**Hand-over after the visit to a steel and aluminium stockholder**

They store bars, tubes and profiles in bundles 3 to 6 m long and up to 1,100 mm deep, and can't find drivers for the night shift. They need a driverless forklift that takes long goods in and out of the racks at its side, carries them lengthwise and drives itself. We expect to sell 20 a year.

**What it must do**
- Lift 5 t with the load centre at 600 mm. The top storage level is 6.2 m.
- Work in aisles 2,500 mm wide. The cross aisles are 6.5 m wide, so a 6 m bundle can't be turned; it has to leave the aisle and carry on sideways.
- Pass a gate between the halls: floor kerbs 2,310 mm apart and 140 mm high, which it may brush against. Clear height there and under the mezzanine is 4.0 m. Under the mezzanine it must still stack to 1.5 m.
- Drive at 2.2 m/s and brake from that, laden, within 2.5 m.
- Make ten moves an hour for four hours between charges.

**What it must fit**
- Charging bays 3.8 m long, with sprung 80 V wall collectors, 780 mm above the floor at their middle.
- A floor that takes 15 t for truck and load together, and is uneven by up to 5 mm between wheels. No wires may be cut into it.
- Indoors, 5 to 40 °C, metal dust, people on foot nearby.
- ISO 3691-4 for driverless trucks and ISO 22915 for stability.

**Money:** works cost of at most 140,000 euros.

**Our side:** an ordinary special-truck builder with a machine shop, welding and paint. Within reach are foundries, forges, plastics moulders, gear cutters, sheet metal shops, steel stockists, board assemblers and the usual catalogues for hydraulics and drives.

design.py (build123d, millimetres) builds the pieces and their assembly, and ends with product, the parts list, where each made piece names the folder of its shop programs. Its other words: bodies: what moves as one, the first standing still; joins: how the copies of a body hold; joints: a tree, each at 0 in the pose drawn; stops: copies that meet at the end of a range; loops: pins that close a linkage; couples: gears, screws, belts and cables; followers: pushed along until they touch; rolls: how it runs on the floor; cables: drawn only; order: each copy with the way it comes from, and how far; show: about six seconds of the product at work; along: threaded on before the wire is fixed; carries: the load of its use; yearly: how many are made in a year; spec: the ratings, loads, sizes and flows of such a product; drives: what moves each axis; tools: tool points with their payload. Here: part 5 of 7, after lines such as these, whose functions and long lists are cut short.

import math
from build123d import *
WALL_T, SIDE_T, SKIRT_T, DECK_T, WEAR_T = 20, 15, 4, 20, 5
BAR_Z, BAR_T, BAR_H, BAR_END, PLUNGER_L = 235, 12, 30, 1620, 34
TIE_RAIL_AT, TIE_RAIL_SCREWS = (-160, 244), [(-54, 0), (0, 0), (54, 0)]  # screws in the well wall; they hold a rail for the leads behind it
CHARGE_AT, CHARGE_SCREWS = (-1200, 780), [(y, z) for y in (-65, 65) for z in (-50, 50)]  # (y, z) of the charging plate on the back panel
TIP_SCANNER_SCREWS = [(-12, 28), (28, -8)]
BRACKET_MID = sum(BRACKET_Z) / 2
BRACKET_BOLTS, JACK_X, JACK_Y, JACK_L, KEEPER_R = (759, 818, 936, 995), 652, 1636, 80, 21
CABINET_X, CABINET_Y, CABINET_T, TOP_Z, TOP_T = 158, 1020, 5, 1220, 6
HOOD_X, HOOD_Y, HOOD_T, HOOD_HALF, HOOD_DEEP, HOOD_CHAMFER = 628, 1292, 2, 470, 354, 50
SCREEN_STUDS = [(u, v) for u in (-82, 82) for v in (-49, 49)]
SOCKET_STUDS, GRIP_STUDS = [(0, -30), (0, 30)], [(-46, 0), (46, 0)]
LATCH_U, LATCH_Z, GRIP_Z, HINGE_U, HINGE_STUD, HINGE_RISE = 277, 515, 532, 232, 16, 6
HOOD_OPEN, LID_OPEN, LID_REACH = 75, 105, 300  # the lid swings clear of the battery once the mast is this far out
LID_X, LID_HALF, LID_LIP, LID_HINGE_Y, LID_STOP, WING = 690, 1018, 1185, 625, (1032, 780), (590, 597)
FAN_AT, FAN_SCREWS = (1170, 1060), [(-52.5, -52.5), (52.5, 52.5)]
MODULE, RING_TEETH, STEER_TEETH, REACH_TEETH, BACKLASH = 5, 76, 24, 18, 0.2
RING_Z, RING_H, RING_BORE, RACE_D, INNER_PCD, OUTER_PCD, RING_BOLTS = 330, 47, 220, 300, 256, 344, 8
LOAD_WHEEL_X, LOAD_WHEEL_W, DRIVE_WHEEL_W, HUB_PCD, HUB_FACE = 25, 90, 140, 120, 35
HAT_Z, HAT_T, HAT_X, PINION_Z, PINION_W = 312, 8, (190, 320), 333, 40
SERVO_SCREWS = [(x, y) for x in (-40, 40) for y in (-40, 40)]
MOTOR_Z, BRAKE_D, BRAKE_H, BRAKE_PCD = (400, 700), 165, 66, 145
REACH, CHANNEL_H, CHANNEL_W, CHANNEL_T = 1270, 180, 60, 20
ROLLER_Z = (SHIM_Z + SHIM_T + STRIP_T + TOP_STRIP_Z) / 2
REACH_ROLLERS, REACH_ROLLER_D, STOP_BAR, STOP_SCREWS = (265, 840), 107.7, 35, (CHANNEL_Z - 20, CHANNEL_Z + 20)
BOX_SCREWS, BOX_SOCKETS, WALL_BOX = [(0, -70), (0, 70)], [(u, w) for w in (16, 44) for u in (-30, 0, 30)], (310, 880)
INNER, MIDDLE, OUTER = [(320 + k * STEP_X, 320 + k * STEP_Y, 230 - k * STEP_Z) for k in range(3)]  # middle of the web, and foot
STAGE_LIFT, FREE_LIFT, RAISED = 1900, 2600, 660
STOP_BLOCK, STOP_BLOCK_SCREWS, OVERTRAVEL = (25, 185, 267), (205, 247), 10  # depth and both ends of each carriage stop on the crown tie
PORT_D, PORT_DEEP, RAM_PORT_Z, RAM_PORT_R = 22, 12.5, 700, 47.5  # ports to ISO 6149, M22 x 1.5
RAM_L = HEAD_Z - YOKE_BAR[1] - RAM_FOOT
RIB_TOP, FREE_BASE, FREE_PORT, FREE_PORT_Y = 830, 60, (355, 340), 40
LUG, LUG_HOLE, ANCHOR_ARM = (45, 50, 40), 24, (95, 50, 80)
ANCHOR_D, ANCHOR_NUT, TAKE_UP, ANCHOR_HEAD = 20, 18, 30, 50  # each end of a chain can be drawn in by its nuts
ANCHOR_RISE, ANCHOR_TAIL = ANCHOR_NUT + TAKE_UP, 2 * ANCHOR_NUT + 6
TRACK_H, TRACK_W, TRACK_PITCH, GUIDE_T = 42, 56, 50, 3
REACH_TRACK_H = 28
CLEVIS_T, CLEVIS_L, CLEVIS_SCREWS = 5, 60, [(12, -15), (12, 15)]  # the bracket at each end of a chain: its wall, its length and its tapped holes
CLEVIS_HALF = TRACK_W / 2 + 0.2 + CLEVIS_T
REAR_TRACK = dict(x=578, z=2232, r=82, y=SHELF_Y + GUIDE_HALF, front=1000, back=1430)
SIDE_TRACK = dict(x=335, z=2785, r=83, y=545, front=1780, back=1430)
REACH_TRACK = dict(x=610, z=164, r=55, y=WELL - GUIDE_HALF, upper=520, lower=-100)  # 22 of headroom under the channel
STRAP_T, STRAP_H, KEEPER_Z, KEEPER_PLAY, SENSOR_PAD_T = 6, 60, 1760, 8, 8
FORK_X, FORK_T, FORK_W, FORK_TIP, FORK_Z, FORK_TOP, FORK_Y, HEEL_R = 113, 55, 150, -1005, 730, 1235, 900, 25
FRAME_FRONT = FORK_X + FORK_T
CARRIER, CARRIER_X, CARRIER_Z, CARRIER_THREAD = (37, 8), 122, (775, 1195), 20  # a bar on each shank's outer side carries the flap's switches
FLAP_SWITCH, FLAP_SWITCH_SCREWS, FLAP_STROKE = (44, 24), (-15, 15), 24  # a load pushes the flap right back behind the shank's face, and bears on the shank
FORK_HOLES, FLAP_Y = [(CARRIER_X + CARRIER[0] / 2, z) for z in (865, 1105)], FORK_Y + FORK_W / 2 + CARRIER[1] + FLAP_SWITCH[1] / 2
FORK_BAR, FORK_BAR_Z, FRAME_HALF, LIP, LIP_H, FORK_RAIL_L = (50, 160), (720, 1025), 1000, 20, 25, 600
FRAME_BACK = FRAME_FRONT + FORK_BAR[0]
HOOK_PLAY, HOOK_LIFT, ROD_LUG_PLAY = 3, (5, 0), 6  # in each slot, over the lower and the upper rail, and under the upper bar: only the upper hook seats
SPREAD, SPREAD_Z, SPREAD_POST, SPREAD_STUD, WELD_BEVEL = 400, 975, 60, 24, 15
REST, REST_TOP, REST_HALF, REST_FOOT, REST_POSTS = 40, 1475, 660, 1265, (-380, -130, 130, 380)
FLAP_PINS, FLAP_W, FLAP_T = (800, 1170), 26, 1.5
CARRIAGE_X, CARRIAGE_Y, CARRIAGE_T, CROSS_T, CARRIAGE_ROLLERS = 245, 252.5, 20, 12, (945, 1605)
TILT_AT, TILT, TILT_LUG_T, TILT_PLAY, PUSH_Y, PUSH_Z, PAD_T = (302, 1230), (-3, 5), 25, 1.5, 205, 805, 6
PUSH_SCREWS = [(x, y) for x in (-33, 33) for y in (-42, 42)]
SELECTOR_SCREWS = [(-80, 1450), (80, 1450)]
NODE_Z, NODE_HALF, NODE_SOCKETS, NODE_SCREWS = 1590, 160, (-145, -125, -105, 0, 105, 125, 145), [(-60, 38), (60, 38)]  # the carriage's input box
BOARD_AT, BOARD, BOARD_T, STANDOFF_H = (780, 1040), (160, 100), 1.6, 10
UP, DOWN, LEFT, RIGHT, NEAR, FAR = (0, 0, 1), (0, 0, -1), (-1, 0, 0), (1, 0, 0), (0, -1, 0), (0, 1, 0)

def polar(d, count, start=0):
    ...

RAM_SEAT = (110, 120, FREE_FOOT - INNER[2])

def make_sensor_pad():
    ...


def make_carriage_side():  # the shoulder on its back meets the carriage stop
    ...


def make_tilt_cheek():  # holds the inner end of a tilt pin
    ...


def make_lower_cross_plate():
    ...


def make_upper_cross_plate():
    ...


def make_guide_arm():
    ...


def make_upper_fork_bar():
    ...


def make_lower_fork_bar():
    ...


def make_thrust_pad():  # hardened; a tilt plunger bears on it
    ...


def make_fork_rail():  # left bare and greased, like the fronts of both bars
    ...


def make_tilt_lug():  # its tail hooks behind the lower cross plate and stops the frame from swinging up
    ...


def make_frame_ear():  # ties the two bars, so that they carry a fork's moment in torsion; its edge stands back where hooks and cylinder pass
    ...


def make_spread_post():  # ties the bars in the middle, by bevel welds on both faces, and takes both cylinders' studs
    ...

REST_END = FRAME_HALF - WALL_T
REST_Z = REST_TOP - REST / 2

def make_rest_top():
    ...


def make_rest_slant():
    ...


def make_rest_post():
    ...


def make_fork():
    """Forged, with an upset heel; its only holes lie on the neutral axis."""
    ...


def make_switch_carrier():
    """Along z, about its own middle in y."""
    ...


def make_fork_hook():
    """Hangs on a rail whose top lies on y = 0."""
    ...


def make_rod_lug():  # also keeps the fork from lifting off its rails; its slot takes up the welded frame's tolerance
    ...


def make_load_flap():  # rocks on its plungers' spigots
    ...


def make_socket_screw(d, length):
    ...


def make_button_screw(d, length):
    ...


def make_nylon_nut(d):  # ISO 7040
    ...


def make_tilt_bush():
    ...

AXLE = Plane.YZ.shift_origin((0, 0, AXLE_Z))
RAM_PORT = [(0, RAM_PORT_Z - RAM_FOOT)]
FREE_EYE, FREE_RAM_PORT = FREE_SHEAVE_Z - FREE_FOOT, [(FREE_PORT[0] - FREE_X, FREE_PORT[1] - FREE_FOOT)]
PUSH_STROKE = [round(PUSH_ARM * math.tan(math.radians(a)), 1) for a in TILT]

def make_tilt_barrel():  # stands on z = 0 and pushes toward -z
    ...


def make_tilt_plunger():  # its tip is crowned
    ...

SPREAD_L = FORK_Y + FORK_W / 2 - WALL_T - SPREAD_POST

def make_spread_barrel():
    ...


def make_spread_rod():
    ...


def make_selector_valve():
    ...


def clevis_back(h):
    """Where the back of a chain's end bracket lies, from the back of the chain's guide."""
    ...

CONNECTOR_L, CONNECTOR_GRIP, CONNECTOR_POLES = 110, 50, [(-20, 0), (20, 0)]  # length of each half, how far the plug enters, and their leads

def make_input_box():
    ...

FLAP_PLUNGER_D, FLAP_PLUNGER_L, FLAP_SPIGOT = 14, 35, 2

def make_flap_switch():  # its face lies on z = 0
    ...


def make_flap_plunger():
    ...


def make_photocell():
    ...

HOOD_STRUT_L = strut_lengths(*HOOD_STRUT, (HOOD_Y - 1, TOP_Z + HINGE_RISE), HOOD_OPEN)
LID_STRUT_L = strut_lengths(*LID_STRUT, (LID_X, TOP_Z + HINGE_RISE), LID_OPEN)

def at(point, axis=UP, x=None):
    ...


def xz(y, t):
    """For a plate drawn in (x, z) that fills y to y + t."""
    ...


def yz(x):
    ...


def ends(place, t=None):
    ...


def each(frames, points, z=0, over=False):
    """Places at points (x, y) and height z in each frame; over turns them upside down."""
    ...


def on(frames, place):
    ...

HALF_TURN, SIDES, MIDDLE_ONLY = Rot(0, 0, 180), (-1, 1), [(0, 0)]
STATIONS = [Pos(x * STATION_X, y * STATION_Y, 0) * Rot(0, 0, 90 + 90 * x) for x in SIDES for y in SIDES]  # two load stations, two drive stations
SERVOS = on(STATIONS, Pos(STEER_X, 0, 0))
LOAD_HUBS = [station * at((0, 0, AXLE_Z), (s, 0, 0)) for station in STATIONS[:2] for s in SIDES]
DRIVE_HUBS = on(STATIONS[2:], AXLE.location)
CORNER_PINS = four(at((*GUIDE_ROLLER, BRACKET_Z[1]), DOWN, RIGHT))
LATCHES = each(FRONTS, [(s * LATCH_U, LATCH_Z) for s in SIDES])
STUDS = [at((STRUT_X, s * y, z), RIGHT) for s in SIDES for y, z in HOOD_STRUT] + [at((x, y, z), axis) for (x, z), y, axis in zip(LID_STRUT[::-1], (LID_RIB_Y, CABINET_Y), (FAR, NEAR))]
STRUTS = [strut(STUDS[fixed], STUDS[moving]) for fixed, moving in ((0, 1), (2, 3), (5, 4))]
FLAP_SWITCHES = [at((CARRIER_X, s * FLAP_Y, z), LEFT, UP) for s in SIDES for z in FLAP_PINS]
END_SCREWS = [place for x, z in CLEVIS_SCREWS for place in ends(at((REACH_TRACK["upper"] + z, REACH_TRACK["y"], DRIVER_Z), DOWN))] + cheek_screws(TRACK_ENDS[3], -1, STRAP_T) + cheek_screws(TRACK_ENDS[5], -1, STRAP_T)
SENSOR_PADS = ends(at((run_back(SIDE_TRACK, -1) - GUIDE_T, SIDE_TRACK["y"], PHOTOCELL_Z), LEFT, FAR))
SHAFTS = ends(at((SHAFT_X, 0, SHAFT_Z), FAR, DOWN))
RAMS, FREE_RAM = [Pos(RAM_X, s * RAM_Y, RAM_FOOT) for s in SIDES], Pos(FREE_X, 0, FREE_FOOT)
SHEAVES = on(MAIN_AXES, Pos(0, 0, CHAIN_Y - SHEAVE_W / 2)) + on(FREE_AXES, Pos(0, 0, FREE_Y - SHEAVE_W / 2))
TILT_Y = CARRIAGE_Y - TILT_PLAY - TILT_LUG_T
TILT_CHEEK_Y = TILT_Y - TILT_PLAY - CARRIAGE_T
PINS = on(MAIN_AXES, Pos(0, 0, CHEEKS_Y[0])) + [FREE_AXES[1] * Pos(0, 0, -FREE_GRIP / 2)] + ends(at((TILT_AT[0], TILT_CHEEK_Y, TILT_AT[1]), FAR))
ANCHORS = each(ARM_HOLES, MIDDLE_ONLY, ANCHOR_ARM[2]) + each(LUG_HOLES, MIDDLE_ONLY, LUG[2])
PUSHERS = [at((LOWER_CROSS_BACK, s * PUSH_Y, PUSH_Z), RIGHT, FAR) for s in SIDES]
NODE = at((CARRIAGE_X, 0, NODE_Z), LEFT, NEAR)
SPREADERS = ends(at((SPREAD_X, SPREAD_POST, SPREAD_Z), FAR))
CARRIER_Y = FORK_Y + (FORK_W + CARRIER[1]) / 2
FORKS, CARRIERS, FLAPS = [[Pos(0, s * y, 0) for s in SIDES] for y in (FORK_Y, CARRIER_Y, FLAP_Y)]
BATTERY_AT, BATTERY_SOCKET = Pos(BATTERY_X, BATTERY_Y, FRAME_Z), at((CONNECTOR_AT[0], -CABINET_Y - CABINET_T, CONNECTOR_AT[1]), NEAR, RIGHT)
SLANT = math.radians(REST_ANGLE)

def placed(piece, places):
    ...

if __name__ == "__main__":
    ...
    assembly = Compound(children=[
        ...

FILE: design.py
        *placed(make_button_screw(5, 10), END_SCREWS),  # Chain end screw
        *placed(make_sensor_pad(), SENSOR_PADS),  # Sensor pad
        *placed(make_photocell(), each(SENSOR_PADS, MIDDLE_ONLY, SENSOR_PAD_T)),  # Photocell
        # carriage, fork frame and forks
        *placed(make_carriage_side(), ends(xz(CARRIAGE_Y, CARRIAGE_T), CARRIAGE_T)),  # Carriage side
        *placed(make_tilt_cheek(), ends(xz(TILT_CHEEK_Y, CARRIAGE_T), CARRIAGE_T)),  # Tilt cheek
        *placed(make_lower_cross_plate(), [yz(CARRIAGE_X)]),  # Lower cross plate
        *placed(make_upper_cross_plate(), [yz(CARRIAGE_X)]),  # Upper cross plate
        *placed(make_guide_arm(), [yz(CARRIAGE_X - 10)]),  # Guide arm
        *placed(make_selector_valve(), [at((CARRIAGE_X, 0, SELECTOR_SCREWS[0][1]), LEFT, NEAR)]),  # Selector valve
        *placed(make_socket_screw(8, 20), each([yz(CARRIAGE_X)], SELECTOR_SCREWS, -8, True)),  # Selector screw
        *placed(make_input_box(), [NODE]),  # Input box
        *placed(make_socket_screw(5, 16), each([NODE], NODE_SCREWS, 5)),  # Input box screw
        *placed(make_tilt_barrel(), PUSHERS),  # Tilt cylinder barrel
        *placed(make_tilt_plunger(), PUSHERS),  # Tilt cylinder plunger
        *placed(make_socket_screw(12, 30), each(PUSHERS, PUSH_SCREWS, 14)),  # Tilt cylinder screw
        *placed(make_lower_fork_bar(), [at((FRAME_FRONT, FRAME_HALF, FORK_BAR_Z[0]), NEAR, RIGHT)]),  # Lower fork bar
        *placed(make_upper_fork_bar(), [at((FRAME_FRONT, FRAME_HALF, FORK_BAR_Z[1]), NEAR, RIGHT)]),  # Upper fork bar
        *placed(make_thrust_pad(), ends(at((FRAME_BACK, PUSH_Y, PUSH_Z), RIGHT))),  # Thrust pad
        *placed(make_fork_rail(), [at((FRAME_FRONT, y, z + FORK_BAR[1]), NEAR, RIGHT) for z in FORK_BAR_Z for y in (FORK_RAIL_L - FRAME_HALF, FRAME_HALF)]),  # Fork rail
        *placed(make_tilt_lug(), ends(Pos(TILT_AT[0], 0, TILT_AT[1]) * xz(TILT_Y, TILT_LUG_T), TILT_LUG_T)),  # Tilt lug
        *placed(make_tilt_bush(), on(PINS[3:], Pos(0, 0, CARRIAGE_T + TILT_PLAY))),  # Tilt bush
        *placed(make_frame_ear(), ends(xz(REST_END, WALL_T), WALL_T)),  # Frame ear
        *placed(make_spread_post(), [Location(Plane.XZ)]),  # Spread post
        *placed(make_rest_top(), [at((FRAME_FRONT - REST / 2, 0, REST_Z), FAR, UP)]),  # Backrest top
        *placed(make_rest_slant(), ends(at((FRAME_FRONT - REST / 2, REST_HALF, REST_Z), (0, math.cos(SLANT), -math.sin(SLANT)), (0, math.sin(SLANT), math.cos(SLANT))))),  # Backrest slant
        *placed(make_rest_post(), [Pos(FRAME_FRONT - REST / 2, y, 0) for y in REST_POSTS]),  # Backrest post
        *placed(make_spread_barrel(), SPREADERS),  # Spread cylinder barrel
        *placed(make_spread_rod(), SPREADERS),  # Spread cylinder rod
        *placed(make_nylon_nut(16), each(SPREADERS, MIDDLE_ONLY, SPREAD_L + WALL_T)),  # Spread nut
        *placed(make_fork(), FORKS),  # Fork
        *placed(make_fork_hook(), [fork * at((FRAME_FRONT, FORK_W / 2, z + FORK_BAR[1] + LIP_H + lift), NEAR, RIGHT) for z, lift in zip(FORK_BAR_Z, HOOK_LIFT) for fork in FORKS]),  # Fork hook
        *placed(make_rod_lug(), ends(xz(FORK_Y + FORK_W / 2 - WALL_T, WALL_T), WALL_T)),  # Rod lug
        *placed(make_switch_carrier(), CARRIERS),  # Switch carrier
        *placed(make_button_screw(8, 25), [at((x, s * (CARRIER_Y + CARRIER[1] / 2), z), (0, s, 0)) for s in SIDES for x, z in FORK_HOLES]),  # Carrier screw
        *placed(make_flap_switch(), FLAP_SWITCHES),  # Flap switch
        *placed(make_flap_plunger(), FLAP_SWITCHES),  # Flap plunger
        *placed(make_button_screw(4, 30), [at((FORK_HOLES[0][0], s * (FLAP_Y + FLAP_SWITCH[1] / 2), z + v), (0, s, 0)) for s in SIDES for z in FLAP_PINS for v in FLAP_SWITCH_SCREWS]),  # Flap switch screw
        *placed(make_load_flap(), FLAPS),  # Load flap
        *placed(make_button_screw(5, 8), each(FLAP_SWITCHES, MIDDLE_ONLY, FLAP_STROKE + FLAP_SPIGOT)),  # Flap screw
    ])


# ---------------------------------------------------------------- pieces
S355, S235, DC01 = "structural steel S355", "mild steel S235", "steel DC01"
DARK, BLACK, RED, ZINC, BRIGHT = "#272c38 paint", "#101114 paint", "#f5231c paint", "zinc steel", "bright steel"


def made(material, finish, *names):
    return {name: {"folder": name.lower().replace(" ", "_"), "material": material, "finish": finish} for name in names}


def standard(size, *names, finish=ZINC):
    return {name: {"bought": size, "finish": finish} for name in names}


def unit(sold_as, material, finish, grams, threads=()):
    return {"bought": sold_as, "material": material, "finish": finish, "grams": grams, **({"threads": list(threads)} if threads else {})}


def thread(d, z0, z1, points=((0, 0),), plane=Plane.XY, male=False):
    pitch = {3: 0.5, 4: 0.7, 5: 0.8, 6: 1, 8: 1.25, 12: 1.75, 16: 2, 20: 2.5, 22: 1.5, 45: 1.5}[d]
    spot = lambda x, y, z: [round(v, 3) for v in plane.from_local_coords((x, y, z))]
    return [{"male": male, "d": d, "pitch": pitch, "from": spot(x, y, z0), "to": spot(x, y, z1)} for x, y in points]


def stud(d, z0, z1, points=((0, 0),)):
    return thread(d, z0, z1, points, male=True)


def bracket_threads(h):
    cheeks = [t for s in SIDES for t in thread(5, s * CLEVIS_HALF, s * (CLEVIS_HALF - CLEVIS_T), CLEVIS_SCREWS, Plane.XZ)]
    return cheeks + thread(5, clevis_back(h), clevis_back(h) - CLEVIS_T, [(0, z) for x, z in CLEVIS_SCREWS], Plane.YZ)


WHEEL_DRIVE = "vertical wheel drive: 6 kW 80 V induction motor on a 21:1 helical-bevel gearbox"
SERVO = "steering servo motor 1.5 kW 80 V with 64:1 right-angle planetary gearbox, brake and safe absolute encoder"
REACH_DRIVE = "bevel gear motor 3 kW 80 V, 90:1, hollow shaft 40, with brake and safe absolute encoder"
SLEWING = "four-point ball slewing bearing 220 x 390 x 55, sealed, 76 outer teeth of module 5"
LIFT_RAM = "single-acting hydraulic cylinder 70/55 x 1900, 200 bar, two ports M22x1.5"
FREE_LIFT_RAM = "single-acting hydraulic cylinder 95/70 x 1300, 200 bar, port M22x1.5"
TILT_CYLINDER, SPREAD_CYLINDER = "flanged hydraulic cylinder 63/40 x 60, 200 bar, with stroke sensor", "hydraulic cylinder 50/25 x 400, stud ends M16, 200 bar, with stroke sensor"
SCANNER, NAVIGATOR = "safety laser scanner 24 V 8 W, 275 degrees, M12 plug", "navigation lidar 24 V 10 W, 360 degrees, on its levelling mount"
BATTERY, PUMP = "lead traction battery 80 V 500 Ah, 40 cells 4PzS500 in a steel tray with lifting bridges", "pump unit: 15 kW 80 V induction motor with a 16 cm3 gear pump, 200 bar"
HINGE, LATCH = "surface hinge 54 x 54 with M5 studs, opens 180 degrees", "quarter-turn latch, 22 mm, 8 mm square drive, adjustable grip"
STOP, TOUCH = "emergency stop button 22 mm, one-piece, twist release, 2 NC", "touch panel 7 inch, 24 V 8 W"
HOOD_SPRING, LID_SPRING = "gas spring with eyes 8/18, stroke 300, 400 N", "gas spring with eyes 8/18, stroke 200, 250 N"
MAST_PROFILE, MAST_STEEL = "hot-rolled, straightened mast profile I 136 x 90, track 96, supplied cut to 3370, notched and drilled", "structural steel S450J2"
FORK, FORK_STEEL = "forged fork arm 150 x 55 x 1120 with hooks and lug, 2500 kg at 600, tested to ISO 2330", "alloy steel 42CrMo4"
SMALL_SCANNER = "safety laser scanner 80 x 80 x 87, 24 V 6 W, 270 degrees"
LONG_SWITCH = "sprung plunger switch 24 V, 2 NC, switches at 4 of its 24 stroke"
PIECES = {
    **made(S355, DARK, "Spine bottom", "Spine wall", "Battery floor", "Station plate", "Deck plate", "Wear sheet", "Reach channel", "Reach stop", "Bracket top", "Bracket bottom",
           "Bracket nose", "Turntable", "Wheel leg", "Trolley beam", "Near trolley side", "Far trolley side", "Reach stub", "Mast brace", "Ram pad", "Chain driver",
           "Cabinet floor", "Battery chock", "Roller stub", "Outer tie", "Middle tie", "Head tie", "Inner tie", "Crown tie", "Yoke plate", "Yoke bar", "Sheave cheek",
           "Anchor arm", "Anchor lug", "Ram seat", "Ram saddle", "Carriage side", "Lower cross plate", "Upper cross plate", "Guide arm", "Lower fork bar", "Upper fork bar", "Fork rail", "Tilt lug",
           "Frame ear", "Spread post", "Load wheel", "Drive wheel", "Anchor tie", "Ram rib", "Tilt cheek", "Chain tie", "Middle stiffener", "Inner stiffener", "Carriage stop", "Collar seat"),
    **made(S355, BLACK, "Back wall", "Well wall", "End wall", "Tip plate", "Bracket base", "Jack lug"),
    **made(S235, DARK, "Chain trough", "Scanner bracket", "Cabinet wall", "Side panel", "Near top", "Far top", "Wing gusset", "Latch keeper", "Post foot", "Post", "Post gusset",
           "Post cap", "Pump bed", "Servo bracket", "Shelf", "Middle strap", "Inner strap", "Rear guide", "Side guide", "Backrest top", "Backrest slant", "Backrest post",
           "Chain keeper", "Strut foot", "Encoder bracket", "Switch flag", "Pinion guard", "Sensor pad", "Strap pad", "Switch carrier", "Blanking plate"),
    **made(S235, BLACK, "Beam shield", "Scanner shelf", "Side weight", "Middle weight"),
    **made(S235, RED, "Skirt", "Back skirt", "Back panel", "Lid rib", "Lid tube", "Hood boss"),
    **made(DC01, RED, "Console skin", "Plain skin", "Left cheek", "Right cheek", "Hood facet", "Battery lid"),
    **made(S235, ZINC, "Pinion washer", "Hub cap"),
    **made("steel C45", BRIGHT, "Rack", "Cone spacer"),
    **made("wear steel 450 HB", BRIGHT, "Track strip", "Top strip"),
    **made("steel C45", ZINC, "Corner pin", "Main sheave", "Free sheave"),
    **made("alloy steel 42CrMo4", BRIGHT, "Load axle", "Half shaft", "Main sheave pin", "Free sheave pin", "Tilt pin", "Steering pinion", "Reach pinion"),
    **made("alloy steel 42CrMo4", BRIGHT, "Thrust pad"),
    **made("stainless steel 304", "stainless steel", "Ram collar", "Strut stud", "Wall stud", "Load flap", "Track shim"),
    **made("aluminium 6061-T6", "aluminium", "Tip contact bar", "Back contact bar", "Electrical plate"),
    **made("acrylic", "white plastic", "Light cover"),
    **made("acetal (POM)", "black plastic", "Hose pulley"),
    **made("FR4", "green", "Controller board"),
    # screws in tapped steel go in with thread locker
    **standard("ISO4762 M3x6", "Board screw"), **standard("ISO4762 M4x10", "Encoder screw"), **standard("ISO4762 M5x12", "Unit screw", "Scanner screw", "Plate screw"),
    **standard("ISO4762 M5x25", "Switch screw"), **standard("ISO4762 M6x12", "Height encoder screw"), **standard("ISO4762 M6x35", "Hood foot screw"), **standard("ISO4762 M8x80", "Brake screw"),
    **standard("ISO4762 M5x16", "Tip scanner screw", "Input box screw"), **standard("ISO4762 M8x16", "Tank screw", "Box screw"), **standard("ISO4762 M8x30", "Post screw"), **standard("ISO4762 M8x35", "Strip screw"),
    **standard("ISO4762 M8x20", "Manifold screw", "Servo screw", "Selector screw"), **standard("ISO4762 M8x12", "Contacts screw"), **standard("ISO4762 M8x25", "Pump screw"),
    **standard("ISO7380 M8x45", "Rack screw", finish="blackened steel"), **standard("ISO7380 M6x16", "Strap screw"), **standard("ISO7380 M5x25", "Tie rail screw"),
    **standard("ISO7380 M5x10", "Chain end screw", "Wall stud screw"), **standard("ISO7380 M8x25", "Carrier screw"), **standard("ISO2338 8x24", "Station dowel", finish="ground steel"),
    **standard("ISO4762 M12x25", "Pinion screw"), **standard("ISO4762 M12x30", "Servo bracket screw", "Reach motor screw", "Tilt cylinder screw"),
    **standard("ISO4762 M12x40", "Table screw", "Carriage stop screw"), **standard("ISO4762 M12x45", "Wheel screw"),
    **standard("ISO4762 M12x55", "Ring screw"), **standard("ISO4762 M16x40", "Yoke screw", "Weight screw", finish="blackened steel"), **standard("ISO4762 M16x60", "Ram foot screw"), **standard("ISO4762 M16x50", "Stop screw"),
    **standard("ISO7380 M4x12", "Fan screw"), **standard("ISO7380 M4x20", "Battery fan screw"), **standard("ISO7380 M4x30", "Flap switch screw"),
    **standard("ISO7380 M5x8", "Tongue screw", "Flap screw", "Guide screw"), **standard("ISO7380 M5x12", "Keeper screw"),
    **standard("ISO7380 M6x10", "Socket screw"), **standard("ISO7380 M6x12", "Lidar screw", "Duct screw"), **standard("ISO7380 M6x20", "Bar screw", "Collar screw"),
    **standard("ISO7380 M8x16", "Skirt screw"), **standard("ISO4017 M16x80", "Jack screw"), **standard("ISO4017 M20x40", "Bracket bolt"),
    **standard("ISO4032 M5", "Frame hinge nut", "Cover hinge nut", "Grip nut", "Console nut"),
    **standard("ISO4032 M16", "Jack nut"), **standard("ISO7040 M16", "Free ram nut", "Spread nut"), **standard("ISO7040 M8", "Post nut"), **standard("DIN6799 6", "Strut clip"),
    **standard("ISO4032 M20", "Anchor nut"),  # class 10: one locks above the lug, one carries below it, and a third locks that
    **{name: unit(MAST_PROFILE, MAST_STEEL, DARK, 133000) for name in ("Left rail", "Right rail", "Middle rail")},
    "Fork": unit(FORK, FORK_STEEL, DARK, 102000, [t for s in SIDES for t in thread(8, s * FORK_W / 2, s * (FORK_W / 2 - CARRIER_THREAD), FORK_HOLES, Plane.XZ)]),
    "Fork hook": unit(FORK, FORK_STEEL, DARK, 2050), "Rod lug": unit(FORK, FORK_STEEL, DARK, 680),
    **{name: unit("hex lock nut M22x1.5, 27 across flats, 5 high", "brass", ZINC, 10, thread(22, 0, 5)) for name in ("Latch nut", "Button nut", "Console ring nut")},
    "Ram head screw": unit("button head screw M16 x 80, 10.9", "steel", "blackened steel", 150, stud(16, 0, -80)),
    "Standoff": unit("hexagon standoff M3 x 10, male and female", "brass", "brass", 2, stud(3, 0, -6) + thread(3, STANDOFF_H, STANDOFF_H - 7)),
    "Pin circlip": unit("shaft circlip DIN 471 40 x 1.75, groove 37.5 x 1.85", "spring steel", "blackened steel", 6) | {"flexible": True},
    "Key": unit("parallel key DIN6885 B 12 x 8 x 36", "steel C45", BRIGHT, 27),
    "Axle nut": unit("self-locking shaft nut KM9, M45x1.5", "steel", BRIGHT, 120, thread(45, 0, 10)),
    "Wheel seal": unit("rotary shaft seal 60 x 90 x 8, type AS", "rubber NBR", "black rubber", 40),
    "Wheel bearing cup": unit("taper roller bearing 30210, 50 x 90 x 21.75", "bearing steel 100Cr6", "ground steel", 178),
    "Wheel bearing cone": unit("taper roller bearing 30210, 50 x 90 x 21.75", "bearing steel 100Cr6", "ground steel", 362),
    "Shaft bearing inner ring": unit("ball bearing 6208-2RS, 40 x 80 x 18", "bearing steel 100Cr6", "ground steel", 170),
    "Shaft bearing outer ring": unit("ball bearing 6208-2RS, 40 x 80 x 18", "bearing steel 100Cr6", "ground steel", 200),
    "Sheave bush": unit("wrapped composite bush 40 x 44 x 50", "mild steel strip with sintered bronze and PTFE lining", "tin-plated steel", 99),
    "Tilt bush": unit("bronze bush 40 x 44 x 25", "phosphor bronze", "bronze", 50),
    "Mast roller": unit("combined mast roller bearing 45 x 95.6 x 32, side roller set by an eccentric", "bearing steel 100Cr6", "ground steel", 1450),
    "Reach roller": unit("combined mast roller bearing 60 x 107.7 x 34, tread crowned R1000, side roller set by an eccentric", "bearing steel 100Cr6", "ground steel", 1850),
    "Corner roller": unit("polyurethane guide roller 100 x 58, 61.4 over its hub, bore 25, ball-bearing", "polyurethane on steel", "#c8741a plastic", 1900),
    "Load tyre": unit("polyurethane press-on tyre 300 x 90, steel band 250", "polyurethane on steel", "#33261a plastic", 6000),
    "Drive tyre": unit("polyurethane press-on tyre 300 x 140, steel band 250", "polyurethane on steel", "#33261a plastic", 9500),
    "Slewing ring": unit(SLEWING, "alloy steel 42CrMo4", "ground steel", 11000),
    "Slewing gear": unit(SLEWING, "alloy steel 42CrMo4", "ground steel", 14000, thread(12, RING_Z, RING_Z + 28, polar(OUTER_PCD, RING_BOLTS, 22.5))),
    "Steering servo": unit(SERVO, "aluminium", "black paint", 16000, thread(8, HAT_Z, HAT_Z - 16, SERVO_SCREWS)),
    "Servo shaft": unit(SERVO, "steel", BRIGHT, 1700, thread(12, PINION_Z + PINION_W - 1, PINION_Z + PINION_W - 29)),
    "Drive gearbox": unit(WHEEL_DRIVE, "cast iron", BLACK, 58000),
    "Drive hub": unit(WHEEL_DRIVE, "steel", BRIGHT, 9000, thread(12, HUB_FACE, 58, polar(HUB_PCD, 6), AXLE)),
    "Traction motor": unit(WHEEL_DRIVE, "aluminium", "aluminium", 42000, thread(8, MOTOR_Z[1], MOTOR_Z[1] - 16, polar(BRAKE_PCD, 3))),
    "Traction brake": unit("spring-applied brake 80 N m, 24 V 50 W", "steel", ZINC, 8200, thread(4, BRAKE_H, BRAKE_H - 10, polar(72, 2, 90))),
    "Traction encoder": unit("safe incremental encoder 58 mm, 24 V", "aluminium", "black paint", 300),
    "Reach motor": unit(REACH_DRIVE, "cast iron", BLACK, 58000),
    "Reach output": unit(REACH_DRIVE, "steel", BRIGHT, 9000),
    "Lift ram barrel": unit(LIFT_RAM, "steel", DARK, 50000, thread(16, 0, 28) + [t for s in SIDES for t in thread(PORT_D, s * RAM_PORT_R, s * (RAM_PORT_R - PORT_DEEP), RAM_PORT, Plane.XZ)]),
    "Lift ram rod": unit(LIFT_RAM, "steel, hard chromed", "chrome", 39400, thread(16, RAM_L, RAM_L - 36)),
    "Free ram barrel": unit(FREE_LIFT_RAM, "steel", DARK, 31000, stud(16, -40, -RAM_SEAT[2] - 23) + thread(PORT_D, -FREE_PORT_Y, PORT_DEEP + 2 - FREE_PORT_Y, FREE_RAM_PORT, Plane.XZ)),
    "Free ram rod": unit(FREE_LIFT_RAM, "steel, hard chromed", "chrome", 47000),
    "Ram union": unit("long straight union M22x1.5 ISO 6149 to 12L, 250 bar, with hose-burst valve", "steel", ZINC, 280, stud(PORT_D, 0, 0.5 - PORT_DEEP)),
    "Port plug": unit("port plug M22x1.5 ISO 6149, hexagon socket", "steel", ZINC, 45, stud(PORT_D, 0, 0.5 - PORT_DEEP)),
    "Tilt cylinder barrel": unit(TILT_CYLINDER, "steel", DARK, 2100),
    "Tilt cylinder plunger": unit(TILT_CYLINDER, "steel, hard chromed", "chrome", 950),
    "Spread cylinder barrel": unit(SPREAD_CYLINDER, "steel", DARK, 4300, stud(16, 0, -SPREAD_STUD)),
    "Spread cylinder rod": unit(SPREAD_CYLINDER, "steel, hard chromed", "chrome", 2200, stud(16, SPREAD_L + 5, SPREAD_L + WALL_T + SPREAD_STUD)),
    "Long chain anchor": unit("anchor bolt M20 x 170, 10.9, for leaf chain BL666", "steel", "blackened steel", 740, stud(ANCHOR_D, ANCHOR_RISE, -ANCHOR_ARM[2] - ANCHOR_TAIL)),
    "Chain anchor": unit("anchor bolt M20 x 130, 10.9, for leaf chain BL666", "steel", "blackened steel", 640, stud(ANCHOR_D, ANCHOR_RISE, -LUG[2] - ANCHOR_TAIL)),
    "Oil tank": unit("hydraulic tank 38 l with suction tube, return filter and breather", "steel", "grey paint", 19000),
    "Pump unit": unit(PUMP, "aluminium", "aluminium", 74000),
    "Manifold": unit("hydraulic manifold with 200 bar relief, pressure sensor and two 24 V valves", "steel", ZINC, 12000),
    "Valve block": unit("valve block with three proportional, load-holding sections and a slack-chain pressure switch, 24 V", "steel", ZINC, 9000, thread(8, 0, 14, BOX_SCREWS)),
    "Selector valve": unit("valve bank with three load-holding sections for tilt and spread, 24 V", "steel", DARK, 3000),
    "Rear energy chain": unit(f"energy chain {TRACK_H} x {TRACK_W}, R{REAR_TRACK['r']}, 2.3 m", "PA6-GF30", "#222222 plastic", 2750),
    "Side energy chain": unit(f"energy chain {TRACK_H} x {TRACK_W}, R{SIDE_TRACK['r']}, 2.6 m", "PA6-GF30", "#222222 plastic", 3100),
    "Reach energy chain": unit(f"energy chain {REACH_TRACK_H} x {TRACK_W}, R{REACH_TRACK['r']}, 1 m", "PA6-GF30", "#222222 plastic", 900),
    "Chain end bracket": unit(f"end bracket with M5 holes for energy chain {TRACK_H} x {TRACK_W}", "steel", "blackened steel", 330, bracket_threads(TRACK_H)),
    "Reach chain bracket": unit(f"end bracket with M5 holes for energy chain {REACH_TRACK_H} x {TRACK_W}", "steel", "blackened steel", 265, bracket_threads(REACH_TRACK_H)),
    "Battery tray": unit(BATTERY, "steel", "grey paint", 130000),
    "Battery cells": unit(BATTERY, "PP", "dark grey plastic", 1200000),
    "Battery socket": unit("battery connector 80 V 320 A, DIN 43589, the truck's half with a flange", "PA6-GF30", "black plastic", 550),
    "Battery plug": unit("battery connector 80 V 320 A, DIN 43589, the battery's half with a handle", "PA6-GF30", "black plastic", 700),
    "Motor inverter": unit("induction motor inverter 80 V 350 A peak, CAN, safe torque off, brake output", "aluminium", "black plastic", 3400),
    "Steering driver": unit("servo driver 80 V 60 A peak, CAN, safe torque off, brake output", "aluminium", "blue paint", 600),
    "Converter": unit("DC converter 80 V to 24 V, 600 W, isolated and fused", "aluminium", "aluminium", 1400),
    "Main contactor": unit("main contactor 80 V 400 A, two poles, 24 V coil, mirror contact", "PBT-GF30", "black plastic", 1300),
    "Main fuse": unit("fuse 355 A 80 V in a covered holder", "PBT-GF30", "black plastic", 300),
    "Control fuse": unit("fuse 15 A 80 V in a covered holder", "PBT-GF30", "black plastic", 120),
    "Valve relay": unit("safety relay 24 V 6 A, two force-guided contacts in series", "PC", "yellow plastic", 250),
    "Steering fuse": unit("fuse 100 A 80 V in a covered holder", "PBT-GF30", "black plastic", 200),
    "Charging contacts": unit("charging plate 80 V 200 A, two power and two pilot bars, with its own contactor and fuse", "PA6-GF30", "black plastic", 2400, thread(8, 0, 10, CHARGE_SCREWS)),
    "Safety controller": unit("safety controller 24 V 10 W, two channels", "PC", "yellow plastic", 700),
    "Vehicle computer": unit("fanless vehicle computer 24 V 25 W, CAN and Ethernet", "aluminium", "dark grey paint", 1300),
    "Network switch": unit("Ethernet switch with Wi-Fi client, 24 V 8 W", "aluminium", "grey paint", 500),
    "Terminal block": unit("fused terminal block 24 V, 24 ways", "PA6", "grey plastic", 350),
    "Junction box": unit("junction box 100 x 180 with M12 sockets", "aluminium", "grey paint", 900, thread(8, 0, 14, BOX_SCREWS)),
    "Input box": unit("CAN input box 320 x 60 x 40, 24 V, eleven M12 sockets", "PBT-GF30", "black plastic", 700),
    "Tie rail": unit("cable tie rail 130 x 20 with M5 inserts", "PA6", "black plastic", 20, thread(5, 0, 6, TIE_RAIL_SCREWS)),
    **{name: unit("grommet for a 20 hole in 5 sheet, bore 7", "rubber EPDM", "black rubber", 4) for name in ("Lid grommet", "Fan grommet")},
    "Cable duct": unit("cable duct 40 x 34 x 300 with M6 inserts", "PVC", "grey plastic", 150, thread(6, 0, 10, [(0, -110), (0, 110)])),
    "Post grommet": unit("grommet for a 30 hole in 6 sheet, bore 12", "rubber EPDM", "black rubber", 9),
    "Shelf grommet": unit("grommet for a 36 hole in 4 sheet, bore 20", "rubber EPDM", "black rubber", 9),
    "Height encoder": unit("safe draw-wire encoder 10 m, absolute, two channels and CAN, 24 V", "aluminium", "aluminium", 1800),
    "Fan": unit("fan 120 x 38, 24 V 6 W", "PBT-GF30", "black plastic", 280, thread(4, 0, 12, FAN_SCREWS)),
    "Battery fan": unit("brushless fan 120 x 38, 24 V 6 W, 150 m3/h, with finger guard and alarm contact", "PBT-GF30", "black plastic", 310, thread(4, 0, 12, FAN_SCREWS)),
    "Safety scanner": unit(SCANNER, "aluminium", "#3a3a3c paint", 1000),
    "Scanner window": unit(SCANNER, "PC", "#55565a plastic", 200),
    "Tip scanner": unit(SMALL_SCANNER, "aluminium", "#3a3a3c paint", 500, thread(5, 0, 10, TIP_SCANNER_SCREWS + [(x, -y) for x, y in TIP_SCANNER_SCREWS])),
    "Tip scanner window": unit(SMALL_SCANNER, "PC", "#55565a plastic", 200),
    "Lidar mount": unit(NAVIGATOR, "aluminium", "black paint", 500),
    "Lidar housing": unit(NAVIGATOR, "aluminium", "#5fe39a paint", 600),
    "Lidar window": unit(NAVIGATOR, "acrylic", "#8c1626 plastic", 150),
    "Lidar cap": unit(NAVIGATOR, "ABS", "black plastic", 40),
    "Stop button": unit(STOP, "PA6", "#ffe000 plastic", 45, stud(22, -0.5, -14)),
    "Stop button head": unit(STOP, "PA6", "red plastic", 12),
    "Button shroud": unit("sealed rear shroud for a 22 mm button, IP67, two cable glands", "PA6", "black plastic", 45, thread(22, -8, -14)),
    "Touch panel": unit(TOUCH, "aluminium", "#8a8a8e paint", 700, stud(5, 0, -9, SCREEN_STUDS)),
    "Touch glass": unit(TOUCH, "glass", "white plastic", 50),
    "Antenna dome": unit("Wi-Fi dome antenna 80 mm, M22 stud", "ASA", "#26262a plastic", 140, stud(22, 0, -14)),
    "Key switch": unit("key switch 22 mm, one-piece, 2 positions, 1 NO", "zinc", "aluminium", 70, stud(22, 0, -14)),
    "Pendant socket": unit("pendant socket, 12 poles, with locking lever and blanking hood", "zinc", "light grey paint", 220, stud(5, 0, -9, SOCKET_STUDS)),
    "Light strip": unit("LED signal bar 24 V 5 W, 508 long", "PC", "white plastic", 110),
    "Plunger switch": unit("sprung plunger switch 24 V, 2 NC, M8 stud", "stainless steel 304", "stainless steel", 70, stud(8, 0, -12) + thread(6, PLUNGER_L, PLUNGER_L - 12)),
    "Flap switch": unit(LONG_SWITCH, "zinc", "light grey paint", 130),
    "Flap plunger": unit(LONG_SWITCH, "stainless steel 304", "stainless steel", 40, thread(5, FLAP_STROKE + FLAP_SPIGOT, FLAP_STROKE + FLAP_SPIGOT - 11)),
    "Limit switch": unit("inductive limit switch 24 V, 70 x 24, 8 mm range from its long side", "zinc", "light grey paint", 90),
    "Photocell": unit("photocell 24 V, 16 mm, M6 stud", "stainless steel 304", "stainless steel", 40, stud(6, 0, -7)),
    "Fixed leaf": unit(HINGE, "zinc", "aluminium", 55, stud(5, 0, -13, [(s * HINGE_STUD, HINGE_STUD) for s in SIDES])),
    "Moving leaf": unit(HINGE, "zinc", "aluminium", 50, stud(5, 0, -13, [(s * HINGE_STUD, -HINGE_STUD) for s in SIDES])),
    "Latch housing": unit(LATCH, "zinc", "aluminium", 45, stud(22, 0, -18)),
    "Latch spindle": unit(LATCH, "zinc", "aluminium", 20, thread(5, -22.2, -12)),
    "Latch tongue": unit("cam 42 for a quarter-turn latch", "steel", ZINC, 28),
    "Grip": unit("recessed grip 104 x 56 with M5 studs", "PA6", "#3c3c40 plastic", 40, stud(5, 0, -9, GRIP_STUDS)),
    "Hood strut tube": unit(HOOD_SPRING, S235, "black paint", 200), "Hood strut rod": unit(HOOD_SPRING, "steel", "chrome", 160),
    "Lid strut tube": unit(LID_SPRING, S235, "black paint", 130), "Lid strut rod": unit(LID_SPRING, "steel", "chrome", 100),
}
PIECES["Jack lug"]["threads"] = thread(16, 0, SIDE_T, [(JACK_Y, BRACKET_MID)])


# ---------------------------------------------------------------- bodies, joins and joints
def n(name, *numbers):
    """Copies of a piece by number; copy 1 if none is given."""
    return [f"{name}-{k}" for k in numbers or (1,)]


def run(name, first, last, step=1):
    return n(name, *range(first, last + 1, step))


def batch(name, k, count):
    """The k-th lot of count copies."""
    return run(name, (k - 1) * count + 1, k * count)


def same(k, *names):
    return [f"{name}-{k}" for name in names]


def joined(how, *pairs):
    """Joins each copy on the left of a pair to each on its right."""
    listed = lambda copies: [copies] if isinstance(copies, str) else copies
    return [[a, b, how] for left, right in pairs for a in listed(left) for b in listed(right)]


def joint(name, kind, parent, place, axis, span=None, **more):
    """A joint moves the body of its own name."""
    point = place.position if isinstance(place, Location) else place
    return {"name": name, "type": kind, "on": parent, "moves": name, "at": [round(v, 3) for v in point], "axis": list(axis), **({"range": list(span)} if span else {}), **more}


def way(place, sign=1):
    return [round(sign * v, 6) for v in Plane(place).z_dir]


END, PAIR, FOUR = {1: "near", 2: "far"}, (1, 2), (1, 2, 3, 4)
OUT = {1: NEAR, 2: FAR}
IN = {1: FAR, 2: NEAR}
SKINS, TOPS, TROLLEY_SIDES = {1: "Console skin-1", 2: "Plain skin-1"}, {1: "Near top-1", 2: "Far top-1"}, {1: "Near trolley side-1", 2: "Far trolley side-1"}
RAILS = {"outer": {1: "Right rail-1", 2: "Left rail-2"}, "middle": {1: "Middle rail-1", 2: "Middle rail-2"}, "inner": {1: "Left rail-1", 2: "Right rail-2"}}
TIES = {"outer": n("Outer tie", 1, 2) + n("Anchor tie"), "middle": n("Middle tie", 1, 2) + n("Head tie"), "inner": n("Inner tie", 1, 2) + same(1, "Chain tie", "Crown tie")}
STIFFENERS = {"middle": run("Middle stiffener", 1, 4), "inner": n("Inner stiffener", 1, 2)}
FORK_BARS = same(1, "Lower fork bar", "Upper fork bar")
CONSOLE_GEAR = same(1, "Antenna dome", "Touch panel", "Touch glass", "Key switch", "Pendant socket")
CONSOLE_NUTS = n("Console ring nut", 1, 2) + run("Console nut", 1, 6)


def pair(*names):
    return [copy for name in names for copy in n(name, 1, 2)]


def stage(name, first, last):
    return [*RAILS[name].values()] + TIES[name] + run("Roller stub", first, last) + run("Mast roller", first, last)


def anchor_nuts(first, last, layers=(0, 1, 2)):
    """The nuts of these anchors: above the lug, below it."""
    return [copy for j in layers for copy in run("Anchor nut", first + j * len(ANCHORS), last + j * len(ANCHORS))]


BODIES = {
    "chassis": [],
    "reach": [*stage("outer", 1, 2), *TROLLEY_SIDES.values(), *same(1, "Trolley beam", "Shelf", "Shelf grommet", "Reach motor", "Junction box", "Valve block", "Encoder bracket", "Height encoder"), *pair("Height encoder screw"),
              *pair("Mast brace", "Ram pad", "Chain driver", "Shaft bearing outer ring", "Collar seat", "Ram collar", "Lift ram barrel", "Ram foot screw", "Anchor arm", "Long chain anchor", "Rear guide", "Pinion guard"),
              *[copy for name in ("Reach stub", "Reach roller", "Reach motor screw", "Box screw", "Collar screw", "Chain end screw") for copy in run(name, 1, 4)],
              *run("Ram union", 1, 3), *n("Port plug"), *n("Reach chain bracket", 3, 4), *pair("Chain end bracket"), *run("Guide screw", 5, 8),
              *run("Switch flag", 1, 6), *anchor_nuts(1, 2), *same(5, "Stop button", "Stop button head", "Button nut")],
    "reach shaft": [*n("Reach output"), *pair("Half shaft", "Shaft bearing inner ring", "Reach pinion", "Pinion washer", "Pinion screw"), *run("Key", 1, 4)],
    "main lift": [*stage("middle", 3, 6), *same(1, "Yoke plate", "Yoke bar"), *run("Yoke screw", 1, 6), *run("Sheave cheek", 1, 4), *n("Limit switch", 3, 4), *run("Switch screw", 5, 8),
                  *pair("Lift ram rod", "Ram head screw", "Main sheave pin", "Pin circlip", "Middle strap", "Strap pad"), *run("Strap screw", 1, 4),
                  *STIFFENERS["middle"], *n("Chain end bracket", 3, 4), *run("Chain end screw", 5, 8)],

    "inner stage": [*stage("inner", 7, 8), *run("Anchor lug", 1, 4), *run("Chain anchor", 1, 4), *anchor_nuts(3, 6), *pair("Inner strap", "Ram rib"), *n("Strap pad", 3, 4), *run("Strap screw", 5, 8),
                    *same(1, "Ram seat", "Ram saddle", "Free ram barrel", "Free ram nut"), *n("Ram union", 4), *STIFFENERS["inner"], *pair("Carriage stop"), *run("Carriage stop screw", 1, 4),
                    *n("Chain end bracket", 5, 6), *run("Chain end screw", 9, 12)],
    "free lift": ["Free ram rod-1", "Free sheave pin-1", "Pin circlip-3"],
    "carriage": [*pair("Carriage side", "Tilt cheek", "Side guide", "Chain keeper", "Sensor pad", "Photocell", "Selector screw", "Input box screw", "Tilt cylinder barrel", "Tilt pin"), *run("Roller stub", 9, 12), *run("Mast roller", 9, 12),
                 *same(1, "Lower cross plate", "Upper cross plate", "Guide arm", "Selector valve", "Input box"), *run("Tilt cylinder screw", 1, 8), *n("Pin circlip", 4, 5),
                 *n("Anchor lug", 5, 6), *n("Chain anchor", 5, 6), *anchor_nuts(7, 8), *n("Chain end bracket", 7, 8), *run("Guide screw", 9, 12)],
    "tilt": [*FORK_BARS, *run("Fork rail", 1, 4), *pair("Thrust pad", "Tilt lug", "Tilt bush", "Frame ear", "Backrest slant", "Spread cylinder barrel"), *same(1, "Spread post", "Backrest top"),
             *run("Backrest post", 1, 4)],
    "lid": [*same(1, "Battery lid", "Lid rib", "Lid tube"), *pair("Button shroud"), *n("Moving leaf", 5, 6), *run("Cover hinge nut", 9, 12), *same(5, "Strut stud", "Strut clip"),
            *[copy for k in (3, 4) for copy in same(k, "Stop button", "Stop button head", "Button nut")]],
    "lid strut": n("Lid strut tube"), "lid strut rod": n("Lid strut rod"), "battery plug": n("Battery plug"),
}
JOINTS = [
    joint("reach", "slide", "chassis", (REACH_ROLLERS[0], 0, ROLLER_Z), LEFT, (0, REACH)),
    joint("reach shaft", "hinge", "reach", SHAFTS[0], NEAR),
    joint("main lift", "slide", "reach", (MIDDLE[0], 0, MIDDLE[2]), UP, (0, STAGE_LIFT)),
    joint("inner stage", "slide", "main lift", (INNER[0], 0, INNER[2]), UP, (0, STAGE_LIFT)),
    joint("free lift", "slide", "inner stage", FREE_RAM, UP, (-RAISED / 2, (FREE_LIFT - RAISED) / 2)),
    joint("carriage", "slide", "inner stage", (INNER[0], 0, CARRIAGE_ROLLERS[0]), UP, (-RAISED, FREE_LIFT - RAISED)),
    joint("tilt", "hinge", "carriage", (TILT_AT[0], 0, TILT_AT[1]), FAR, TILT),
    joint("lid", "hinge", "chassis", (LID_X, 0, TOP_Z + HINGE_RISE), NEAR, (0, LID_OPEN), after={"reach": LID_REACH}),
    joint("lid strut", "hinge", "chassis", STRUTS[2], NEAR),
    joint("lid strut rod", "slide", "lid strut", STRUTS[2], Plane(STRUTS[2]).x_dir, (0, LID_STRUT_L[1] - LID_STRUT_L[0])),
    joint("battery plug", "slide", "chassis", BATTERY_SOCKET, FAR, (0, CONNECTOR_GRIP - 10), comes_out=True),
]
LOOPS = [{"between": ["lid", "lid strut rod"], "at": list(STUDS[4].position + Vector(FAR) * 16), "axis": list(NEAR)}]
STOPS = [{"joint": "reach", "at": 0, "between": ["Reach roller-3", "Reach stop-3"]}, {"joint": "reach", "at": REACH, "between": ["Reach roller-1", "Reach stop-1"]},
         {"joint": "carriage", "at": FREE_LIFT - RAISED + OVERTRAVEL, "between": ["Carriage side-1", "Carriage stop-1"]}]
DRIVES = [
    {"joint": "reach", "by": ["Reach motor-1", "Reach output-1"], "rated": 17000, "peak": 22000, "speed": 150, "brake": True},
    {"joint": "main lift", "by": ["Lift ram barrel-1", "Lift ram rod-1"], "rated": 146000, "peak": 154000, "speed": 100, "brake": True},
    {"joint": "free lift", "by": ["Free ram barrel-1", "Free ram rod-1"], "rated": 135000, "peak": 141000, "speed": 100, "brake": True},
    {"joint": "near plunger", "by": ["Tilt cylinder barrel-1", "Tilt cylinder plunger-1"], "rated": 118000, "peak": 124000, "speed": 12, "brake": True},
]
COUPLES = [  # the far pinion runs in its rack as the near one does
    {"follows": "reach shaft", "drive": "reach", "ratio": 360 / (math.pi * MODULE * REACH_TEETH), "between": ["Reach pinion-1", "Rack-1"]},
    {"follows": "inner stage", "drive": "main lift", "ratio": 1, "cable": True},
    {"follows": "carriage", "drive": "free lift", "ratio": 2, "cable": True},
]
FOLLOWERS = [  # the forks' weight keeps their frame on the plungers, which share one oil line
    {"joint": "tilt", "between": ["Thrust pad-1", "Tilt cylinder plunger-1"], "toward": -1},
    {"joint": "far plunger", "between": ["Tilt cylinder plunger-2", "Thrust pad-2"], "toward": 1},
]
JOINS = joined(  # MAG fillet welds; the hoods' corners are TIG welded and ground
    "weld",
    ("Spine bottom-1", ["Spine wall-1", "Back wall-1"]), ("Battery floor-1", ["Spine wall-1", "Back wall-1"]), ("Scanner bracket-3", "Back wall-1"),
    ("Back panel-1", pair("Cabinet wall", "Cabinet floor") + [*TOPS.values()]), ("Beam shield-3", "Scanner bracket-3"), ("Pump bed-1", "Cabinet floor-2"),
    (pair("Battery chock"), ["Back wall-1", "Back panel-1"]), (run("Battery chock", 3, 6), "Battery floor-1"), (n("Battery chock", 3, 4), "Spine wall-1"),
    ("Lid rib-1", ["Battery lid-1", "Lid tube-1", "Strut stud-5"]), ("Lid tube-1", "Battery lid-1"), ("Post-1", ["Post foot-1", "Post cap-1"]), (pair("Post gusset"), ["Post-1", "Post foot-1"]),
    ("Trolley beam-1", [*TROLLEY_SIDES.values(), *RAILS["outer"].values(), "Shelf-1", "Encoder bracket-1", *pair("Mast brace", "Ram pad"), *n("Switch flag", 5, 6)]),
    (TIES["outer"], pair("Mast brace")), ("Anchor tie-1", pair("Anchor arm")), ("Shelf-1", pair("Rear guide")),
    ("Yoke plate-1", "Yoke bar-1"), (run("Sheave cheek", 1, 4), ["Yoke plate-1", "Yoke bar-1"]),
    ("Inner tie-1", "Ram seat-1"), ("Chain tie-1", n("Anchor lug", 3, 4) + n("Ram saddle")), ("Inner tie-2", pair("Anchor lug")), (pair("Ram rib"), pair("Inner tie") + same(1, "Chain tie", "Ram seat")),
    (STIFFENERS["inner"], same(1, "Chain tie", "Crown tie")), (pair("Middle stiffener"), pair("Middle tie")), (n("Middle stiffener", 3, 4), ["Middle tie-2", "Head tie-1"]),
    (pair("Carriage side"), same(1, "Lower cross plate", "Upper cross plate", "Guide arm")), ("Lower cross plate-1", n("Anchor lug", 5, 6)), ("Guide arm-1", pair("Side guide")),
    (pair("Tilt cheek"), same(1, "Lower cross plate", "Upper cross plate")), ("Lower fork bar-1", n("Fork rail", 1, 2)), ("Upper fork bar-1", n("Fork rail", 3, 4)),
    (FORK_BARS, pair("Frame ear") + n("Spread post")), ("Upper fork bar-1", pair("Tilt lug") + run("Backrest post", 1, 4)), ("Backrest top-1", pair("Backrest slant") + run("Backrest post", 1, 4)),
) + joined("rests", ("Battery tray-1", "Battery floor-1")) + joined("glue", ("Touch glass-1", "Touch panel-1"), (pair("Thrust pad"), "Lower fork bar-1")) + joined("press", *[(f"Mast roller-{k}", f"Roller stub-{k}") for k in range(1, 13)])
for name, rails in RAILS.items():
    JOINS += joined("weld", (TIES[name], [*rails.values()]))

for k in PAIR:  # what each end has
    end, (front, back) = END[k], (k, k + 2)
    BODIES |= {
        f"{end} hood": [SKINS[k], *same(k, "Left cheek", "Right cheek", "Hood boss", "Grip", "Stop button", "Stop button head", "Button nut"), *same(2 * k, "Strut stud", "Strut clip"), *batch("Cover hinge nut", k, 4),
                        *[copy for name in ("Hood facet", "Light cover", "Light strip", "Moving leaf", "Latch housing", "Latch nut", "Grip nut") for copy in batch(name, k, 2)],
                        *(CONSOLE_GEAR + CONSOLE_NUTS if k == 1 else [])],
        f"{end} strut": n("Hood strut tube", k), f"{end} strut rod": n("Hood strut rod", k),
        f"{end} traction": [*same(k, "Drive hub", "Drive wheel", "Drive tyre"), *batch("Wheel screw", k, 6)],
        f"{end} main sheave": same(k, "Main sheave", "Sheave bush"), f"{end} free sheave": n("Free sheave", k) + n("Sheave bush", back), f"{end} hose pulley": n("Hose pulley", k),
        f"{end} plunger": n("Tilt cylinder plunger", k),
        f"{end} spread": [*same(k, "Fork", "Rod lug", "Switch carrier", "Spread cylinder rod", "Spread nut"), *n("Fork hook", front, back), *batch("Carrier screw", k, 2), *batch("Flap switch", k, 2),
                          *batch("Flap switch screw", k, 4)],
        f"{end} flap": [*n("Load flap", k), *batch("Flap plunger", k, 2), *batch("Flap screw", k, 2)],
        f"{end} reach chain": n("Reach energy chain", k), f"{end} rear chain": n("Rear energy chain", k), f"{end} side chain": n("Side energy chain", k),
    }
    s = SIDES[k - 1]
    JOINTS += [
        joint(f"{end} hood", "hinge", "chassis", (HOOD_X, s * (HOOD_Y - 1), TOP_Z + HINGE_RISE), (s, 0, 0), (0, HOOD_OPEN), after={f"latch {j}": 90 for j in (2 * k - 1, 2 * k)}),
        joint(f"{end} strut", "hinge", "chassis", STRUTS[k - 1], RIGHT),
        joint(f"{end} strut rod", "slide", f"{end} strut", STRUTS[k - 1], Plane(STRUTS[k - 1]).x_dir, (0, HOOD_STRUT_L[1] - HOOD_STRUT_L[0])),
        joint(f"{end} traction", "hinge", f"steering {back}", DRIVE_HUBS[k - 1], LEFT),
        joint(f"{end} main sheave", "hinge", "main lift", SHEAVES[k - 1], FAR), joint(f"{end} hose pulley", "hinge", "main lift", SHEAVES[k - 1], FAR),
        joint(f"{end} free sheave", "hinge", "free lift", SHEAVES[k + 1], NEAR),
        joint(f"{end} plunger", "slide", "carriage", PUSHERS[k - 1], LEFT, PUSH_STROKE),
        joint(f"{end} spread", "slide", "tilt", SPREADERS[k - 1], IN[k], (0, SPREAD)),
        joint(f"{end} flap", "slide", f"{end} spread", FLAP_SWITCHES[2 * k - 1], RIGHT, (0, FLAP_STROKE), holds_by="load"),
        joint(f"{end} reach chain", "slide", "chassis", (REACH_TRACK["x"], s * REACH_TRACK["y"], REACH_TRACK["z"]), LEFT, (0, REACH / 2)),
        joint(f"{end} rear chain", "slide", "reach", (REAR_TRACK["x"], s * REAR_TRACK["y"], REAR_TRACK["z"]), UP, (0, STAGE_LIFT / 2)),
        joint(f"{end} side chain", "slide", "carriage", (SIDE_TRACK["x"], s * SIDE_TRACK["y"], SIDE_TRACK["z"]), DOWN, (-RAISED / 2, (FREE_LIFT - RAISED) / 2)),
    ]
    LOOPS += [{"between": [f"{end} hood", f"{end} strut rod"], "at": list(STUDS[2 * k - 1].position + Vector(RIGHT) * 16), "axis": list(RIGHT)}]
    # the two 80 N m brakes give 2 x 80 x 21 / 0.15 = 22.4 kN at the floor, 17% of the laden weight
    DRIVES += [{"joint": f"{end} traction", "by": same(k, "Drive gearbox", "Drive hub"), "rated": 570, "peak": 1500, "speed": 950, "brake": True},
               {"joint": f"{end} spread", "by": same(k, "Spread cylinder barrel", "Spread cylinder rod"), "rated": 28000, "peak": 29400, "speed": 80, "brake": True}]
    COUPLES += [{"follows": f"{end} {name}", "drive": drive, "ratio": ratio, "cable": True} for name, drive, ratio in (
        ("reach chain", "reach", 0.5), ("rear chain", "main lift", 0.5), ("side chain", "carriage", 0.5))]
    JOINS += joined(
        "weld",
        (f"Well wall-{k}", [*same(1, "Spine bottom", "Spine wall", "Back wall"), *same(k, "Tip plate", "Reach channel", "Chain trough", "Deck plate", "Scanner shelf"), *n("Station plate", front, back)]),
        (f"End wall-{k}", ["Back wall-1", *same(k, "Tip plate", "Deck plate", "Scanner bracket"), *n("Station plate", front, back), *n("Jack lug", front, back)]),
        ([f"Station plate-{front}", f"Scanner shelf-{k}"], f"Tip plate-{k}"), (f"Station plate-{back}", "Back wall-1"), (f"Reach channel-{k}", ["Battery floor-1", f"Top strip-{k}"]), (f"Beam shield-{k}", f"Scanner bracket-{k}"),
        (f"Deck plate-{k}", [*same(k, "Wear sheet", "Cabinet floor"), "Battery floor-1"]), (f"Cabinet floor-{k}", same(k, "Cabinet wall", "Side panel") + batch("Latch keeper", k, 2)),
        (f"Cabinet wall-{k}", [f"Side panel-{k}", "Spine wall-1", TOPS[k]]), (f"Side panel-{k}", TOPS[k]), (f"Strut stud-{2 * k - 1}", f"Strut foot-{k}"), (f"Wing gusset-{k}", ["Spine wall-1", TOPS[k]]),
        (SKINS[k], same(k, "Left cheek", "Right cheek") + batch("Hood facet", k, 2)), (f"Hood boss-{k}", [f"Strut stud-{2 * k}", "Left cheek-1" if k == 1 else "Right cheek-2"]),
        (f"Turntable-{k}", f"Wheel leg-{k}"), (TROLLEY_SIDES[k], n("Reach stub", front, back) + same(k, "Chain driver", "Switch flag", "Pinion guard")),
        (RAILS["outer"][k], same(k, "Roller stub", "Collar seat", "Mast brace") + n("Switch flag", back)),
        (RAILS["middle"][k], n("Roller stub", k + 2, k + 4) + n("Strap pad", k) + n("Middle stiffener", front, back)),
        (RAILS["inner"][k], [f"Roller stub-{k + 6}", f"Strap pad-{back}", f"Inner stiffener-{k}"]), (f"Carriage side-{k}", n("Roller stub", k + 8, k + 10)),
        (f"Backrest slant-{k}", f"Frame ear-{k}"), (same(k, "Chain keeper", "Sensor pad"), f"Side guide-{k}"),
    ) + joined(
        "press", (f"Load axle-{k}", f"Wheel leg-{k}"), (f"Drive tyre-{k}", f"Drive wheel-{k}"), (f"Shaft bearing outer ring-{k}", TROLLEY_SIDES[k]), (f"Shaft bearing inner ring-{k}", f"Half shaft-{k}"),
        (f"Sheave bush-{k}", f"Main sheave-{k}"), (f"Sheave bush-{back}", f"Free sheave-{k}"), (f"Tilt bush-{k}", f"Tilt lug-{k}"),
    ) + joined("glue", (f"Light cover-{2 * k - 1}", f"Left cheek-{k}"), (f"Light cover-{2 * k}", f"Right cheek-{k}")) + joined("clamp", (f"Ram collar-{k}", f"Lift ram barrel-{k}"))

for k in FOUR:  # stations, load wheels, corners and latches
    unit_copies = (same(k, "Turntable", "Wheel leg", "Load axle") + batch("Wheel bearing cone", k, 4) + batch("Cone spacer", k, 2) + batch("Axle nut", k, 2) if k <= 2 else
                   same(k - 2, "Drive gearbox", "Traction motor", "Traction brake", "Traction encoder") + batch("Brake screw", k - 2, 3) + batch("Encoder screw", k - 2, 2))
    BODIES |= {
        f"steering {k}": n("Slewing gear", k) + batch("Table screw", k, RING_BOLTS) + batch("Station dowel", k + 4, 2) + unit_copies,
        f"steering pinion {k}": same(k, "Servo shaft", "Steering pinion") + n("Key", k + 4) + same(k + 2, "Pinion washer", "Pinion screw"),
        f"load wheel {k}": same(k, "Load wheel", "Load tyre", "Wheel seal", "Hub cap") + batch("Wheel bearing cup", k, 2),
        f"corner roller {k}": n("Corner roller", k),
        f"latch {k}": same(k, "Latch spindle", "Latch tongue", "Tongue screw"),
    }
    JOINTS += [
        joint(f"steering {k}", "hinge", "chassis", STATIONS[k - 1] * Pos(0, 0, RING_Z), UP, (-180, 180)), joint(f"steering pinion {k}", "hinge", "chassis", SERVOS[k - 1] * Pos(0, 0, PINION_Z), UP),
        joint(f"load wheel {k}", "hinge", f"steering {(k + 1) // 2}", LOAD_HUBS[k - 1], LEFT), joint(f"corner roller {k}", "hinge", "chassis", CORNER_PINS[k - 1], UP),
        joint(f"latch {k}", "hinge", f"{END[(k + 1) // 2]} hood", LATCHES[k - 1], way(LATCHES[k - 1]), (0, 90), holds_by=same(k, "Latch spindle", "Latch housing")),
    ]
    DRIVES += [{"joint": f"steering {k}", "by": same(k, "Steering servo", "Servo shaft"), "rated": 800, "peak": 1600, "speed": 90, "brake": True}]
    COUPLES += [{"follows": f"steering pinion {k}", "drive": f"steering {k}", "ratio": -RING_TEETH / STEER_TEETH, "between": same(k, "Steering pinion", "Slewing gear")}]
    JOINS += joined("weld", (same(k, "Bracket top", "Bracket bottom"), same(k, "Bracket base", "Bracket nose"))) + joined("glue", (f"Light strip-{k}", f"Light cover-{k}"))
    JOINS += joined("press", (f"Load wheel-{k}", same(k, "Load tyre", "Wheel seal", "Hub cap") + batch("Wheel bearing cup", k, 2)), (f"Reach roller-{k}", f"Reach stub-{k}"),
                    (f"Station plate-{k}", batch("Station dowel", k, 2)), (f"Slewing gear-{k}", batch("Station dowel", k + 4, 2)))
JOINTS.sort(key=lambda j: j["name"].endswith("traction"))


# ---------------------------------------------------------------- order of assembly
def put(copies, side=None, travel=150):
    return [{"put": [copies] if isinstance(copies, str) else list(copies), **({"from": list(side), "travel": travel} if side else {})}]
